# Flanged ball screw nut, 40 x 5, sold without its screw

**Who it is for**
- Builders and repairers of machine-tool slides who already have a rolled screw and need only the nut.
- They want it filled with balls and ready to fit. Loose balls are the usual cause of spoilt nuts.

**Performance**
- 150 km of travel at a mean thrust of 8 kN
- Stands 55 kN at rest without damage
- Slide speed 6 m/min
- No more than 8 N m to drive 8 kN
- Axial play 0.05 mm at most

**Must fit**
- ISO 3408 screw, right hand: lead 5, ball circle 40, crest 39, groove root 36.5, grooved for 3.5 mm balls, end journal 30
- Slide housing: 75 H7 through bore, with four M10 threads on a 100 mm circle, 30° above and below the horizontal centre line on each side
- Grease line or nipple, M8 x 1, from the side

**Room and mass**
- 100 mm along the screw
- 50 mm above and below the screw's axis, 135 mm wide overall
- 2.5 kg as delivered, in a carton 150 mm long inside

**Surroundings**
- Workshop, -10 to +60 °C, with oil and coarse dust. Bellows keep most chips off the screw.
- Greased in place

**Delivery and fitting**
- One fitter moves the nut onto the screw by hand, without special tools and without losing a ball.

**Volume, cost and supply**
- 3,000 a year
- Middle of the market: cost matters, but not ahead of life
- We are a drive-component maker with general turning, milling, grinding and assembly, and the usual suppliers of castings, forgings, sheet work, mouldings, heat treatment, coatings and standard parts. We have no thread grinder.

# The design

**What the screw already settles**

The screw fixes the ball at 3.5 mm, the ball circle at 40 and the lead at 5. At 6 m/min it turns at 1,200 rpm. Driving 8 kN without loss takes 8,000 x 0.005 / 2π = 6.4 N m. At 90% efficiency that becomes 7.1 N m, so little is left for seal drag or preload. I therefore run with a small controlled play and with seals that don't rub.

The nut's groove is a gothic arch of radius 1.82, which is 0.52 ball diameters, touching the ball at 45°. I allow 535 N on each ball at rest. One turn of the groove is 125.8 mm long and holds 35 balls. I count seven of them as unloaded in the return and its run-ins, which leaves 28. Five circuits give 5 x 28 x 535 x sin 45° = 53 kN, just short of the 55 kN asked. Six give 63.6 kN, so I take six.

**Getting the balls back inside a 75 mm barrel**

Return tubes are the first option. Two circuits of two and a half turns would hold about 180 loaded balls in some 30 mm of thread, which is shorter than my layout. But each tube needs openings through the barrel, where it should seat in the housing and keep grease in. I have 100 mm of length, so I don't need to buy shortness that way.

Instead each circuit is one turn, closed by a deflector inside the bore. Its S-shaped channel lifts the ball over the screw's crest and drops it one lead back. The ball's centre rises 1.3 mm. Between the 39 mm crest and the channel's floor there is 3.67 mm for a 3.5 mm ball. The channel is 3.74 wide.

The pockets are 9.6 wide. If the returns stood in line, they would have to be whole leads apart. At 10 mm only 0.4 mm of steel is left between pockets. At 15 mm the track grows to 5 x 15 + 5 = 80 mm, and the seals at the ends then break the 100 mm limit. Staggering them by 120° puts them 6.67 mm apart. The track is 38.3 mm long, and pockets at the same angle have 10.4 mm between them. The unloaded sectors also balance round the axis.

The pockets reach a radius of 24.5, so 13 mm of barrel wall stays closed behind them. A cutter of 22 mm reaches them from the bore.

**A raceway without a thread grinder**

Case-hardened 16MnCr5 is the obvious steel, but its quench moves the thread, which must then be ground. We can't do that. I use 31CrMoV9, quenched and tempered first, then turned with its raceway and nitrided 0.5 mm deep without another quench. The raceway is lapped, and the barrel and flange seat are ground true to it. Each nut then gets balls graded to its own raceway, which sets the play.

The blank is forged with its flange. A 120 mm bar would weigh about 5.5 kg for a body of 2 kg.

The flange is 120 across and 17 thick, with flats 88 apart, because a full circle would reach 60 mm above the axis where I have 50. The M8 grease port enters its rim midway through the thickness and leaves 4.5 mm of steel on each side. A 4 mm duct leads on to the idle groove beside the first circuit.

At 55 kN each bolt takes 13.75 kN, or 237 MPa on an M10's 58 mm², where class 8.8 yields at 640. For the flange I let only the 39 mm arc between a pair of bolts resist bending at the barrel. The moment is 2 x 13,750 x 12.5 = 344 N m, on a modulus of 39 x 17² / 6 = 1,880 mm³. That is 183 MPa, against a yield of about 800 for this steel.

**Deflectors, caps and wipers**

At 18,000 a year the deflectors are moulded, in glass-filled polyamide. Their channel opens toward the axis, so the mould's core can form it. Two arms lie in the idle groove, line the channel up with the raceway and keep stray balls out. Epoxy holds each deflector in its pocket.

A rubbing lip would seal better than a gap, but it would spend the torque that I have just saved. Each polyurethane wiper has one turn of ridge that follows the screw's groove about 0.1 mm clear. A key holds it in phase with the raceway. The phase is the same from either end, so one moulding serves both.

Acetal caps centre the wipers and clamp them. Each has a spigot in a recess of the body and four M3 screws. The screw circle is turned by 13° from the grease port. In line with it, one of the 7.5 mm deep holes would break into the duct, whose near side is 6.5 mm down. The rear cap is 74.2 across and passes through the housing bore.

**Travelling without a screw**

Something must fill the bore until the screw does. I use an aluminium tube of 36.4 mm, just under the screw's root, so the balls stay in their grooves and the wipers pass over it. Its 30.2 bore centres on the 30 mm journal, and the fitter turns the nut straight from tube to thread.

Steel tube would add about 0.22 kg, and a round flange 0.24 kg. Both together would break the 2.5 kg limit.

A wire clip at each end keeps the nut on. Each sits in a square notch 1.5 deep, so the 2.2 mm wire lies 0.4 mm past its middle, and a push along the tube meets a wall instead of wedging the clip open. A loop lets a finger pull it off; I estimate 15 to 23 N, to be tested. A polyethylene bung shuts the front of the tube.

**Putting it together**

1. Wash the body, gauge the raceway and choose the balls.
2. Bond in the deflectors from the bore.
3. Grease the raceway and lay 35 balls in each circuit.
4. Try play and torque on a master screw, follow it with the sleeve, and snap in the bung.
5. Slide on each wiper, key first, and screw on its cap with thread lock.
6. Fit the bought M8 x 1 plug and both clips.

**Against the brief**

- **Life, 150 km at 8 kN:** to be tested. I estimate a dynamic rating of 27.5 kN, and (27.5 / 8)³ million turns x 5 mm is 203 km.
- **55 kN at rest:** 63.6 kN on my ball allowance, to be tested.
- **6 m/min:** to be tested, mainly for smooth running through the returns.
- **8 N m at 8 kN:** 7.1 N m expected, to be tested.
- **Play, 0.05 mm:** to be tested on every nut. I set 0.02 at most on the master screw, which leaves 0.03 for the buyer's own screw. Its groove tolerance must still be asked of him.
- **Screw, housing and grease port:** met by the sizes above, with the barrel ground to 75 g6 and four 11 mm holes on the 100 mm circle, 30° above and below the centre line.
- **Length 100, height 50 each way, width 135:** met, at 90 over the caps, 44 and 120 with the plug in. A nipple or line adds to the width and must be chosen to suit the 135.
- **2.5 kg and a 150 mm carton:** met, at about 2.2 kg and 130 mm.
- **-10 to +60 °C:** materials chosen for -20 to +80 °C; the wiper's gap at the extremes is to be tested.
- **Oil and coarse dust:** to be tested.
- **Greasing in place:** met through the port. On short strokes the slide must run a nut's length afterwards to spread the grease.
- **Transfer by hand without losing a ball:** to be tested. It fails if the sleeve is taken away before the whole nut is on the screw, so a warning to the fitter must go with each nut.
- **Cost:** not costed.

The weak spots are mine to own. The wipers stop coarse dirt, not fine dust. Their gap changes with temperature: at about 150 x 10⁻⁶ per °C, polyurethane's shrinkage takes some 0.08 of the 0.1 mm at -10 °C. A wiper that slides on its seat could also rub on one side, as cap and wiper have 0.1 mm of play each. Before release those fits must be tightened and the gap widened, and the first mouldings must be measured. The clips have not been drop-tested. The 75 mm barrel doesn't fit a DIN 69051 housing. The drive doesn't lock itself, so a vertical slide needs a brake.

design.py (build123d, millimetres) builds the pieces and their assembly, and ends with product, the parts list, where each made piece names the folder of its shop programs. Its other words: bodies: what moves as one, the first standing still; joins: how the copies of a body hold; joints: a tree, each at 0 in the pose drawn; after: joints that move first; holds_by: the pair that keeps a setting, or hand, or load; flexible: thin and springy; stops: copies that meet at the end of a range; order: each copy with the way it comes from, and how far; show: about six seconds of the product at work; stands: false if it is held, hung or bolted down; mounted: what a wall, door or bench holds; comes_out: pulls right out; bends: pressed aside as the other moves; part_of: the larger machine; carries: the load of its use; yearly: how many are made in a year; spec: the ratings, loads, sizes and flows of such a product; tolerances: datums, sizes and fits that matter, by piece.

FILE: design.py
"""Flanged ball screw nut 40 x 5, right hand, on its transport sleeve.

Pieces are built about the screw's axis, z. The flange's front face is z = 0.
"""
from math import asin, cos, degrees, pi, radians, sin, tan

from build123d import *


# Ball track: takes an ISO 3408 screw 40 x 5, right hand, with the same arch
PITCH_R, LEAD, SCREW_R = 20, 5, 19.5
BALL_D, BALLS, IDLE_BALLS, CIRCUITS = 3.5, 35, 7, 6  # each nut gets balls graded over or under 3.5 to set its play; one size is drawn
ARCH_R, CONTACT, BALL_PLAY, MOUTH_ANGLE = 1.82, 45, 0.005, 55  # gothic arch
ARCH_SHIFT = (ARCH_R - BALL_D / 2 - BALL_PLAY) * sin(radians(CONTACT))
BORE_R, BORE_CHAMFER = 20.35, 1.5

# Ball returns: a deflector for each circuit, in blind pockets staggered round the bore
STAGGER, RETURN_SPAN, LIFT, CHANNEL_R = 120, 46, 1.3, 1.87
POCKET_AT, POCKET_R, POCKET_W, BOND = 13.5, 11, 9.6, 0.05
DEFLECTOR_R, DEFLECTOR_BACK, DEFLECTOR_L, ARMS_L, ARM_PLAY = 19.8, 23.9, 20.2, 33, 0.03
RUN_IN_AT, RUN_IN_R = 26, 8  # each end of the raceway is eased to the channel's section

LENGTH = 60
BARREL_D, BARREL_CHAMFER = 75 - 0.02, 0.5  # 75 g6, for a housing bore 75 H7
RELIEF_W, RELIEF_DEPTH, RELIEF_R = 3, 0.3, 0.8  # grinding relief
FLANGE_D, FLANGE_T, FLATS, FLANGE_CORNER, FLANGE_CHAMFER = 120, 17, 88, 4, 0.8
COLLAR_D, COLLAR_BORE, COLLAR_H, COLLAR_CHAMFER = 78, 74.6, 1.5, 0.4
BOLT_D, BOLT_SINK, BOLT_CIRCLE, BOLT_ANGLE = 11, 13, 100, 30  # ISO 273 holes for M10
PORT_D, PORT_PITCH, PORT_THREAD, PORT_DRILLED, DUCT_D = 8, 1, 10, 13, 4  # M8 x 1 for a DIN 71412 nipple
PLUG_L, PLUG_SUNK = 8, 0.3
SEAT_R, SEAT_H, SEAT_CORNER, SEAT_PLAY = 25.9, 2, 0.5, 0.1  # a recess in each end centres the cap and seats the wiper
KEY_AT, KEY_W, KEY_T, KEY_L, KEY_PLAY = 90, 4, 3, 2, 0.1

# Caps and their M3 screws
DRAFT, WALL = 1, 2.2
CAP_D, FRONT_H, REAR_H, NOSE_H = COLLAR_BORE - 0.4, 12, 8, 15
FOOT_H = 2.2  # the foot has no draft: the front cap's sits in the collar
SKIRT_H, SKIRT_STEP, BEAD_R, BEAD_H, NOSE_R, LIP_R, CAP_EDGE = 9.5, 0.4, 29.5, 1, 27, 22, 0.5
SCREW_D, SCREW_PITCH, SCREW_CIRCLE, SCREW_ANGLE, SCREW_HOLE, BOSS_D = 3, 0.5, 66, -13, 3.4, 6.4
SCREW_GRIP, TAP_DEPTH, TAP_DRILLED = 4, 5.5, 7.5

# Wipers
WIPER_L, WIPER_R, WIPER_GAP, WIPER_PLAY = 14.5, 23.5, 0.1, 0.1
RIDGE_R, RIDGE_FROM, RIDGE_SPAN = 1.65, -55, 355
RIDGE_SET = 0.07  # the cap's squeeze draws the ridge back so far, into phase with the raceway
OUTLET_AT, OUTLET_W, OUTLET_DEPTH = 200, 1, 1.2
SEAL_H, SEAL_LAND, SQUEEZE = 1, 0.4, 0.25  # the shoulder's rim, drawn unsqueezed, seals under the cap's lip

# Sleeve and clips
SLEEVE_D, SLEEVE_L, SLEEVE_FRONT, SLEEVE_EDGE = 36.4, 130, 23.5, 0.5
BUNG_D = 33.5
SLEEVE_BORE, BUNG_HEAD, BUNG_L, BUNG_WALL, BUNG_PLAY = 30.2, 1, 10, 1.2, 0.1
BARB, BARB_AT, BARB_LAND = 0.4, 7, 0.5
NOTCH_W, NOTCH_DEPTH, NOTCH_RUNOUT = 2.3, 1.5, 8  # takes the wire past its middle; any wider, and the balls would catch in it
WIRE_D, LOOP_R, LOOP_AT, BEND_R, JAW_END, FLARE, LEG_L = 2.2, 9, 25, 6, 115, 46, 13
JAW_R = SLEEVE_D / 2 - NOTCH_DEPTH + WIRE_D / 2
JAW_START = degrees(asin((LOOP_R + BEND_R) / (JAW_R + BEND_R)))
NECK_L = LOOP_AT - (JAW_R + BEND_R) * cos(radians(JAW_START))
FRONT_CLIP, REAR_CLIP = (20, 13), (-92, 7)  # place along the axis, and turn

MIDDLE = -LENGTH / 2
FACES = [Location(), Pos(0, 0, -LENGTH) * Rot(0, 180, 0)]
BOLT_ANGLES = [side + way * BOLT_ANGLE for side in (0, 180) for way in (-1, 1)]
UP, DOWN = (Align.CENTER, Align.CENTER, Align.MIN), (Align.CENTER, Align.CENTER, Align.MAX)


def polar(r, angle, z=0):
    return Vector(r * cos(radians(angle)), r * sin(radians(angle)), z)


def lean(height):
    return height * tan(radians(DRAFT))


def screwed(angle):
    """A move along the helix."""
    return Pos(0, 0, LEAD * angle / 360) * Rot(0, 0, angle)


# A circuit is built with its return on +x, on the land between two turns; THREAD is such a place in the middle of the nut.
THREAD = Pos(0, 0, MIDDLE) * Rot(0, 0, KEY_AT)
RETURNS = [THREAD * screwed((k - (CIRCUITS - 1) / 2) * (360 + STAGGER)) for k in range(CIRCUITS)]


def groove_z(angle):
    return LEAD * (angle / 360 - 0.5)


def track(angle, lift=LIFT):
    """A ball's centre: along the helix, then over the screw's crest and one lead back."""
    angle = (angle + 180) % 360 - 180
    t = min(max(angle / RETURN_SPAN + 0.5, 0), 1)
    return polar(PITCH_R + lift * (1 - cos(pi * t) ** 4), angle, groove_z(angle) + LEAD * cos(pi * t / 2) ** 2)


def run_in_centres():
    return [polar(PITCH_R - RUN_IN_R, a, groove_z(a)) for a in (RUN_IN_AT, 360 - RUN_IN_AT)]


def ball_centres():
    """One circuit, filled ball to ball from opposite its return, and listed from the return outward."""
    centres = []
    for k in range(-9000, 9000):
        p = track(k / 50, LIFT / 2)
        if not centres or (p - centres[-1]).length > BALL_D + 0.01:
            centres.append(p)
    return sorted(centres[:BALLS], key=lambda p: -p.X)


def flange_outline(stock=0):
    with BuildSketch() as outline:
        Circle(FLANGE_D / 2 + stock)
        Rectangle(2 * FLANGE_D, FLATS + 2 * stock, mode=Mode.INTERSECT)
        fillet([v for v in outline.vertices() if abs(v.Y) > 1], FLANGE_CORNER + stock)
    return outline.sketch


def arch_point(angle, play=0):
    """A point on the raceway's upper flank, as radius and height."""
    return Vector(PITCH_R - ARCH_SHIFT, -ARCH_SHIFT) + polar(ARCH_R - play, angle)


def groove(start, span, play=0):
    """A length of the raceway: two arcs, which run out straight toward the bore."""
    apex, shoulder = arch_point(degrees(asin(ARCH_SHIFT / (ARCH_R - play))), play), arch_point(90 - MOUTH_ANGLE / 2, play)
    with BuildPart() as swept:
        with BuildSketch(Plane.XZ):
            with BuildLine():
                arc = RadiusArc(apex, shoulder, play - ARCH_R)
                flank = PolarLine(shoulder, BALL_D / 2 - 0.2, direction=arc % 1)
                mirror([arc, flank], Plane.XZ)
                Line(flank @ 1, ((flank @ 1).X, -(flank @ 1).Y))
            make_face()
        sweep(path=Edge.make_helix(LEAD, LEAD * span / 360, PITCH_R), is_frenet=True)
    return Pos(0, 0, groove_z(0)) * screwed(start) * swept.part


def make_nut_body():
    r = BARREL_D / 2
    with BuildPart() as body:
        extrude(flange_outline(), amount=-FLANGE_T)
        chamfer(body.edges().group_by(Axis.Z)[0] + body.edges().group_by(Axis.Z)[-1], FLANGE_CHAMFER)
        # barrel, and the collar round the front cap's foot
        with BuildSketch(Plane.XZ) as section:
            Polygon((0, -LENGTH), (r - BARREL_CHAMFER, -LENGTH), (r, BARREL_CHAMFER - LENGTH), (r, -FLANGE_T - RELIEF_W),
                    (r - RELIEF_DEPTH, 4 * RELIEF_DEPTH - FLANGE_T - RELIEF_W), (r - RELIEF_DEPTH, -FLANGE_T), (COLLAR_D / 2, -FLANGE_T),
                    (COLLAR_D / 2, COLLAR_H), (COLLAR_BORE / 2, COLLAR_H), (COLLAR_BORE / 2, 0), (0, 0), align=None)
            fillet(section.vertices().sort_by_distance((r - RELIEF_DEPTH, -FLANGE_T))[0], RELIEF_R)
            chamfer(section.vertices().group_by(Axis.Y)[-1], COLLAR_CHAMFER)
        revolve(axis=Axis.Z)
        # bore, with a recess and a notch for the wiper's key at each end
        Hole(BORE_R)
        with BuildSketch(*[Plane(face * Plane.XZ.location) for face in FACES]) as recess:
            Polygon((0, 0), (SEAT_R, 0), (SEAT_R, -SEAT_H), (BORE_R + BORE_CHAMFER, -SEAT_H),
                    (BORE_R, -SEAT_H - BORE_CHAMFER), (0, -SEAT_H - BORE_CHAMFER), align=None)
            fillet(recess.vertices().sort_by_distance((SEAT_R, -SEAT_H))[0], SEAT_CORNER)
        revolve(axis=Axis.Z, mode=Mode.SUBTRACT)
        with BuildSketch(*map(Plane, FACES)):
            SlotCenterPoint(polar(PITCH_R, KEY_AT), polar(PITCH_R + KEY_T, KEY_AT), KEY_W)
        extrude(amount=-SEAT_H - KEY_L - 0.5, mode=Mode.SUBTRACT)
        # the raceway is turned, nitrided and lapped, in place of quenching and thread grinding
        turns = LENGTH // LEAD // 2
        with Locations([THREAD * screwed(360 * k) for k in range(-turns, turns + 1)]):
            add(groove(0, 360), mode=Mode.SUBTRACT)
        # each circuit's pocket and run-ins
        with Locations(RETURNS):
            with Locations((POCKET_AT, 0)):
                Cylinder(POCKET_R, POCKET_W, mode=Mode.SUBTRACT)
            with Locations(run_in_centres()):
                Torus(RUN_IN_R, CHANNEL_R, rotation=(0, 0, 180), mode=Mode.SUBTRACT)
        # bolt holes
        with Locations([polar(BOLT_CIRCLE / 2, a) for a in BOLT_ANGLES]):
            CounterSinkHole(BOLT_D / 2, BOLT_SINK / 2, FLANGE_T, 90)
        # M3 holes for both caps
        with Locations(FACES), PolarLocations(SCREW_CIRCLE / 2, 4, SCREW_ANGLE):
            Cylinder(SCREW_D / 2, TAP_DEPTH, align=DOWN, mode=Mode.SUBTRACT)
            Cylinder((SCREW_D - SCREW_PITCH) / 2, TAP_DRILLED, align=DOWN, mode=Mode.SUBTRACT)
        # lubrication port in the far rim
        with Locations(Plane((FLANGE_D / 2, 0, -FLANGE_T / 2), z_dir=(1, 0, 0))):
            for d, depth in ((PORT_D, PORT_THREAD), (PORT_D - PORT_PITCH, PORT_DRILLED), (DUCT_D, FLANGE_D / 2 - SCREW_R)):
                Cylinder(d / 2, depth, align=DOWN, mode=Mode.SUBTRACT)
    return body.part


def return_channel():
    """A U-section along the S of the track, open toward the axis and running out at both ends."""
    sections = []
    for angle in range(-36, 37, 3):
        way = track(angle + 0.1) - track(angle - 0.1)
        plane = Plane(track(angle), x_dir=Vector(1, 0).cross(way), z_dir=way)  # y points into the deflector
        with BuildSketch(plane) as section:
            with BuildLine():
                floor = CenterArc((0, 0), CHANNEL_R, 3, 174)
                Polyline(floor @ 1, floor @ 1 + (floor % 1) * BALL_D, floor @ 0 - (floor % 0) * BALL_D, floor @ 0)
            make_face()
        sections.append(section.sketch.face().outer_wire())
    return Solid.make_loft(sections)


def crescent():
    """The deflector's body: it fits the pocket, with blunt tips and a flat on its back that leaves room for the gate mark."""
    with BuildPart() as body:
        with Locations((POCKET_AT, 0)):
            Cylinder(POCKET_R - BOND, POCKET_W - 2 * BOND)
        Box(2 * DEFLECTOR_BACK, DEFLECTOR_L, POCKET_W, mode=Mode.INTERSECT)
    return body.part


def make_deflector():  # it fits either way up
    with BuildPart() as deflector:
        add(crescent())
        # an arm at each end seats in the idle groove: it lines the channel up with the raceway, and keeps stray balls out
        for start in (-STAGGER / 2, 360):
            add(groove(start, STAGGER / 2, ARM_PLAY))
        Box(2 * DEFLECTOR_BACK, ARMS_L, POCKET_W - 2 * BOND, mode=Mode.INTERSECT)
        Hole(DEFLECTOR_R)
        add(return_channel(), mode=Mode.SUBTRACT)
    return deflector.part


def cap(height, outside):
    """A cored cap. Its hub holds the wiper, and spigots into the body's recess."""
    hub, spigot, roof, skirt = WIPER_R + WIPER_PLAY, SEAT_R - SEAT_PLAY, height - WALL, CAP_D / 2 - WALL
    lip, end = NOSE_H - WALL, 2 * SEAT_PLAY - SEAT_H
    with BuildPart() as part:
        with BuildSketch(Plane.XZ) as section:
            Polygon((CAP_D / 2, 0), (CAP_D / 2, FOOT_H), *outside, (NOSE_R, NOSE_H), (LIP_R + lean(WALL), NOSE_H), (LIP_R, lip),
                    (hub, lip), (hub + lean(lip), end), (spigot - CAP_EDGE, end), (spigot, end + CAP_EDGE), (spigot, 0), (spigot + lean(roof), roof),
                    (skirt - lean(roof), roof), (skirt, 0), align=None)
            corners = [(CAP_D / 2, height), (NOSE_R, NOSE_H), (spigot, roof), (skirt, roof), (NOSE_R, outside[-1][1])]
            fillet([section.vertices().sort_by_distance(corner)[0] for corner in corners], CAP_EDGE)
        revolve(axis=Axis.Z)
        with PolarLocations(SCREW_CIRCLE / 2, 4):
            Cone(BOSS_D / 2, BOSS_D / 2 + lean(roof), roof, align=UP)
            Cone(SCREW_HOLE / 2 + lean(height) * 0.6, SCREW_HOLE / 2, height, align=UP, mode=Mode.SUBTRACT)
    return part.part


def make_front_cap():
    r, bead = CAP_D / 2 - lean(SKIRT_H - FOOT_H), FRONT_H + BEAD_H
    return cap(FRONT_H, [(r, SKIRT_H), (r - SKIRT_STEP, SKIRT_H), (r - SKIRT_STEP - lean(FRONT_H - SKIRT_H), FRONT_H),
                         (BEAD_R + lean(BEAD_H), FRONT_H), (BEAD_R, bead), (NOSE_R + lean(NOSE_H - bead), bead)])


def make_rear_cap():
    return cap(REAR_H, [(CAP_D / 2 - lean(REAR_H - FOOT_H), REAR_H), (NOSE_R + lean(NOSE_H - REAR_H), REAR_H)])


def make_wiper():
    bore, shoulder, nose = SCREW_R + WIPER_GAP, NOSE_H - WALL + SQUEEZE, LIP_R - WIPER_PLAY
    rim = WIPER_R - lean(shoulder)
    ridge_z = WIPER_L - (WIPER_L - MIDDLE - groove_z(RIDGE_FROM - KEY_AT) - RIDGE_SET) % LEAD
    with BuildPart() as ridge:
        with BuildSketch(Plane.XZ), Locations((PITCH_R, 0)):
            Circle(RIDGE_R)
        sweep(path=Edge.make_helix(LEAD, LEAD * RIDGE_SPAN / 360, PITCH_R), is_frenet=True)
    with BuildPart() as wiper:
        with BuildSketch(Plane.XZ):
            Polygon((bore + lean(WIPER_L) / 2, -SEAT_H), (WIPER_R, -SEAT_H), (rim, shoulder),
                    (rim - SEAL_LAND, shoulder), (nose, shoulder - SEAL_H), (nose, WIPER_L), (bore, WIPER_L), align=None)
        revolve(axis=Axis.Z)
        # one turn of ridge runs just clear in the screw's groove, as a gap seal, and comes out at the face
        add(Pos(0, 0, ridge_z) * Rot(0, 0, RIDGE_FROM) * ridge.part)
        split(bisect_by=Plane.XY.offset(WIPER_L), keep=Keep.BOTTOM)
        # a notch in the ridge's outer half lets out the dirt that it sweeps up
        with Locations(Location(polar(PITCH_R, OUTLET_AT, WIPER_L), OUTLET_AT)):
            Box(2 * (WIPER_R - PITCH_R) + 1, OUTLET_W, OUTLET_DEPTH, align=DOWN, mode=Mode.SUBTRACT)
        # the key sits in the body's notch
        with Locations(polar(PITCH_R + KEY_T / 2, KEY_AT, -SEAT_H)):
            Box(KEY_W - 2 * KEY_PLAY, KEY_T, KEY_L, align=DOWN)
    return wiper.part


def make_sleeve():  # the open end centres on the screw's journal of 30
    with BuildPart() as sleeve:
        Cylinder(SLEEVE_D / 2, SLEEVE_L, rotation=(0, 0, 180), align=DOWN)
        chamfer(sleeve.edges().filter_by(GeomType.CIRCLE), SLEEVE_EDGE)
        Hole(SLEEVE_BORE / 2)
        # the bung's seat, and the groove for its barb
        Cylinder(BUNG_D / 2, BUNG_HEAD, align=DOWN, mode=Mode.SUBTRACT)
        with Locations((0, 0, -BARB_AT)):
            Cylinder(SLEEVE_BORE / 2 + BARB, BUNG_L - BARB_AT, align=DOWN, mode=Mode.SUBTRACT)
        # each notch runs from leg to leg round the back, so that a turned clip still lies in it
        for z, turn in (FRONT_CLIP, REAR_CLIP):
            with BuildSketch(Plane.XY.offset(z - SLEEVE_FRONT)):
                with BuildLine(mode=Mode.PRIVATE):
                    run = CenterArc((0, 0), SLEEVE_D / 2 - NOTCH_DEPTH + NOTCH_RUNOUT, turn - JAW_END, 2 * JAW_END)
                SlotArc(run, 2 * NOTCH_RUNOUT)
            extrude(amount=NOTCH_W / 2, both=True, mode=Mode.SUBTRACT)
    return sleeve.part


def make_bung():
    """Snaps into the sleeve's front end, flush with its rim. The skirt tapers to lead it in."""
    head, r = BUNG_D / 2 - BUNG_PLAY, SLEEVE_BORE / 2 - BUNG_PLAY
    inner, ledge, tip = r - BUNG_WALL, BARB_AT + BUNG_PLAY, BUNG_L - 2 * BUNG_PLAY
    with BuildPart() as bung:
        with BuildSketch(Plane.XZ) as section:
            Polygon((0, 0), (head, 0), (head, -BUNG_HEAD), (r, -BUNG_HEAD), (r - lean(ledge), -ledge), (r + BARB, -ledge), (r + BARB, -ledge - BARB_LAND),
                    (r - BARB / 4, -tip), (inner + lean(tip), -tip), (inner, -BUNG_WALL), (0, -BUNG_WALL), align=None)
            fillet(section.vertices().sort_by_distance((inner, -BUNG_WALL))[0], CAP_EDGE)
        revolve(axis=Axis.Z)
    return bung.part


def clip_path():
    """Leg, flare, jaw and neck on each side of the loop."""
    with BuildLine() as path:
        loop = CenterArc((LOOP_AT, 0), LOOP_R, -90, 180)
        neck = PolarLine(loop @ 1, NECK_L, 180)
        knee = JernArc(neck @ 1, neck % 1, BEND_R, JAW_START - 90)
        jaw = JernArc(knee @ 1, knee % 1, JAW_R, JAW_END - JAW_START)
        flare = JernArc(jaw @ 1, jaw % 1, BEND_R, -FLARE)
        leg = Line(flare @ 1, flare @ 1 + (flare % 1) * LEG_L)
        mirror([neck, knee, jaw, flare, leg], Plane.XZ)
    return path.wire()


def make_clip():
    path = clip_path()
    with BuildPart() as clip:
        with BuildSketch(Plane(path @ 0, z_dir=path % 0)):
            Circle(WIRE_D / 2)
        sweep(path=path)
    return clip.part


def make_ball():
    with BuildPart() as ball:
        Sphere(BALL_D / 2)
    return ball.part


def make_screw(length):  # ISO 7045 M3, with a straight-sided cross recess
    with BuildPart() as screw:
        Cylinder(2.8, 2.4, align=UP)
        fillet(screw.edges().sort_by(Axis.Z)[-1], 1.4)
        Cylinder(SCREW_D / 2, length, align=DOWN)
        with BuildSketch(Plane.XY.offset(2.4)):
            Rectangle(3, 0.7)
            Rectangle(0.7, 3)
        extrude(amount=-1.4, mode=Mode.SUBTRACT)
    return screw.part


def make_plug():  # DIN 906 M8 x 1
    with BuildPart() as plug:
        Cylinder(PORT_D / 2, PLUG_L, align=DOWN)  # its taper thread, which seals and locks it, is drawn parallel
        with BuildSketch():
            RegularPolygon(2, 6, major_radius=False)
        extrude(amount=-3, mode=Mode.SUBTRACT)
    return plug.part


AXIS_Z = FLATS / 2  # the nut lies on a flat, flange toward +x
NUT = Plane((0, 0, AXIS_Z), x_dir=(0, 1, 0), z_dir=(1, 0, 0)).location
REAR = NUT * FACES[1]
FRONT_CAP, REAR_CAP = NUT * Rot(0, 0, SCREW_ANGLE), REAR * Rot(0, 0, SCREW_ANGLE)
CENTRES = [(at * Pos(p)).position for at in RETURNS for p in ball_centres()]

if __name__ == "__main__":
    deflector, wiper, clip, ball = make_deflector(), make_wiper(), make_clip(), make_ball()
    front_screw, rear_screw = make_screw(FRONT_H + SCREW_GRIP), make_screw(REAR_H + SCREW_GRIP)
    screw_places = PolarLocations(SCREW_CIRCLE / 2, 4).locations
    assembly = Compound(children=[
        NUT * make_nut_body(),  # Nut body-1
        *[NUT * at * deflector for at in RETURNS],  # Deflector
        *[NUT * Pos(p) * ball for p in CENTRES],  # Ball
        NUT * wiper,  # Wiper-1
        REAR * wiper,  # Wiper-2
        FRONT_CAP * make_front_cap(),  # Front cap-1
        REAR_CAP * make_rear_cap(),  # Rear cap-1
        *[FRONT_CAP * at * Pos(0, 0, FRONT_H) * front_screw for at in screw_places],  # Front screw, thread lock
        *[REAR_CAP * at * Pos(0, 0, REAR_H) * rear_screw for at in screw_places],  # Rear screw, thread lock
        NUT * Pos(FLANGE_D / 2 - PLUG_SUNK, 0, -FLANGE_T / 2) * Rot(0, 90, 0) * make_plug(),  # Grease plug-1
        NUT * Pos(0, 0, SLEEVE_FRONT) * make_sleeve(),  # Sleeve-1
        NUT * Pos(0, 0, SLEEVE_FRONT) * make_bung(),  # Sleeve bung-1
        *[NUT * Pos(0, 0, z) * Rot(0, 0, turn) * clip for z, turn in (FRONT_CLIP, REAR_CLIP)],  # Clip
    ])


def through_bore(place):
    """The way out from a place in the raceway: toward the axis, then along it."""
    return [[0, -place.position.X / 2, -place.position.Y / 2], [LENGTH, 0, 0]]


FORWARD, BACK = [1, 0, 0], [-1, 0, 0]
LOOPWARD = [[0, cos(radians(turn)), sin(radians(turn))] for _, turn in (FRONT_CLIP, REAR_CLIP)]
CLIP_STOP, CLIP_OFF = NOSE_H + WIRE_D / 2 - FRONT_CLIP[0], 100
product = {
    "name": "Flanged ball screw nut 40 x 5",
    "yearly": 3000,
    "part_of": "ball screw feed axis",
    "stands": False,
    "mounted": ["Nut body-1"],
    "pieces": {
        "Nut body": {"folder": "nut_body", "material": "nitriding steel 31CrMoV9", "finish": "steel"},
        "Deflector": {"folder": "deflector", "material": "PA6-GF30", "finish": "black plastic"},
        "Front cap": {"folder": "front_cap", "material": "acetal (POM)", "finish": "black plastic"},
        "Rear cap": {"folder": "rear_cap", "material": "acetal (POM)", "finish": "black plastic"},
        "Wiper": {"folder": "wiper", "material": "TPU", "finish": "#4f4a22 plastic"},
        "Sleeve": {"folder": "sleeve", "material": "aluminium 6063-T6", "finish": "aluminium"},
        "Sleeve bung": {"folder": "sleeve_bung", "material": "LDPE", "finish": "#8d8f94 plastic"},
        "Clip": {"folder": "clip", "material": "spring steel", "finish": "blackened steel", "flexible": True},
        "Ball": {"bought": f"BALL {BALL_D}"},
        "Front screw, thread lock": {"bought": f"ISO7045 M3x{FRONT_H + SCREW_GRIP}"},
        "Rear screw, thread lock": {"bought": f"ISO7045 M3x{REAR_H + SCREW_GRIP}"},
        "Grease plug": {"bought": "DIN 906 socket plug M8 x 1", "material": "free-cutting steel 11SMnPb30", "finish": "zinc steel", "grams": 3,
                        "threads": [{"male": True, "d": PORT_D, "pitch": PORT_PITCH, "from": [0, 0, 0], "to": [0, 0, -PLUG_L]}]},
    },
    "bodies": {"nut": ["Nut body-1"], "sleeve": ["Sleeve-1", "Sleeve bung-1", "Clip-1"], "rear clip": ["Clip-2"]},
    "joins": [["Sleeve bung-1", "Sleeve-1", "snap"], ["Clip-1", "Sleeve-1", "snap"],
              *[[f"Deflector-{k + 1}", "Nut body-1", "glue"] for k in range(CIRCUITS)]],  # epoxy; the balls press them into their pockets
    "joints": [
        # the clip is sprung into its notch, and its jaws spread as it is pulled off
        {"name": "rear clip", "type": "slide", "on": "sleeve", "moves": "rear clip", "at": [REAR_CLIP[0], 0, AXIS_Z],
         "axis": LOOPWARD[1], "range": [0, CLIP_OFF], "comes_out": True, "holds_by": ["Clip-2", "Sleeve-1"]},
        # with the rear clip off, the screw pushes the sleeve out; drawn out alone, it lets the balls fall
        {"name": "sleeve", "type": "turn-slide", "on": "nut", "moves": "sleeve", "at": [MIDDLE, 0, AXIS_Z], "axis": FORWARD,
         "range": [CLIP_STOP, SLEEVE_L], "after": {"rear clip": CLIP_OFF}, "comes_out": True},
    ],
    "stops": [{"joint": "sleeve.slide", "at": CLIP_STOP, "between": ["Clip-1", "Front cap-1"]}],
    "bends": [["Clip-2", "Sleeve-1"]],
    "order": [
        {"put": ["Nut body-1"]},
        *[{"put": [f"Deflector-{k + 1}"], "path": through_bore(at * Pos(PITCH_R, 0))} for k, at in enumerate(RETURNS)],
        *[{"put": [f"Ball-{k + 1}"], "path": through_bore(Pos(p))} for k, p in enumerate(CENTRES)],
        # grease holds the balls; the nut is tried on a master screw, which the sleeve then follows in
        {"put": ["Sleeve-1"], "from": BACK, "travel": SLEEVE_L},
        {"put": ["Sleeve bung-1"], "from": FORWARD, "travel": 10},
        {"put": ["Wiper-1"], "from": FORWARD, "travel": 30},
        {"put": ["Front cap-1"], "from": FORWARD, "travel": 30},
        {"put": [f"Front screw, thread lock-{k}" for k in range(1, 5)], "from": FORWARD, "travel": 20},
        {"put": ["Wiper-2"], "from": BACK, "travel": 55},
        {"put": ["Rear cap-1"], "from": BACK, "travel": 55},
        {"put": [f"Rear screw, thread lock-{k}" for k in range(1, 5)], "from": BACK, "travel": 20},
        {"put": ["Grease plug-1"], "from": [0, 1, 0], "travel": 15},
        {"put": ["Clip-1"], "from": LOOPWARD[0], "travel": 50},
        {"put": ["Clip-2"], "from": LOOPWARD[1], "travel": 50},
    ],
    # the dynamic rating (ISO 3408-5), on the balls between the run-ins; those in a return or run-in carry nothing
    "carries": [{"on": [f"Ball-{k + 1}" for k in range(BALLS * CIRCUITS) if k % BALLS >= IDLE_BALLS], "newtons": 27500, "way": FORWARD}],
    "spec": {
        "size": [SLEEVE_L, FLANGE_D, FLATS], "grams": 2200, "celsius": [-20, 80], "rpm": 1500,
        # the nut has a housing of its own: it doesn't fit one to DIN 69051
        "mates": [["Nut body-1", face] for face in ("ball screw 40 x 5", "housing bore 75 H7", f"PCD {BOLT_CIRCLE}", "M8x1")],
        "loads": [{"on": "Nut body-1", "newtons": 63600, "way": FORWARD, "at": [MIDDLE, 0, AXIS_Z - BORE_R]}],
    },
    # the raceway is cut and lapped with the bore, and shares its finish and its limit to the barrel and seat (ISO 3408-3, class 7);
    # on a master screw, with its graded balls, the nut has 0.02 of axial play at most
    "tolerances": {"Nut body": {"general": "ISO 2768-mK", "datums": [[0, FLATS / 2 - 2, -FLANGE_T], [BARREL_D / 2, 0, MIDDLE]], "features": [
        {"at": [BARREL_D / 2, 0, MIDDLE], "size": [-0.009, 0.01], "ra": 0.4},
        {"at": [0, 0, MIDDLE], "d": 2 * BORE_R, "size": "H7", "position": 0.02, "ra": 0.2},
        *[{"at": list((face * Pos(SEAT_R - 1, 0, -SEAT_H)).position), "place": 0.05} for face in FACES],
        *[{"at": list((at * Pos(BORE_R + 2, 0, POCKET_W / 2)).position), "place": 0.03} for at in RETURNS],
        *[{"at": list(polar(BOLT_CIRCLE / 2, a, -FLANGE_T / 2)), "d": BOLT_D, "position": 0.3} for a in BOLT_ANGLES]]},
        "Sleeve": {"general": "ISO 2768-mK", "features": [{"at": [SLEEVE_D / 2, 0, -SLEEVE_L / 2], "size": [-0.1, 0]}]}},
    "show": [
        {"move": {"sleeve.turn": 3 * 360, "sleeve.slide": 3 * LEAD}, "seconds": 2, "steady": True},
        {"move": {"sleeve.turn": 0, "sleeve.slide": 0}, "seconds": 2, "steady": True},
        {"move": {"rear clip": 60}, "seconds": 1},
        {"move": {"rear clip": 0}, "seconds": 1},
    ],
}
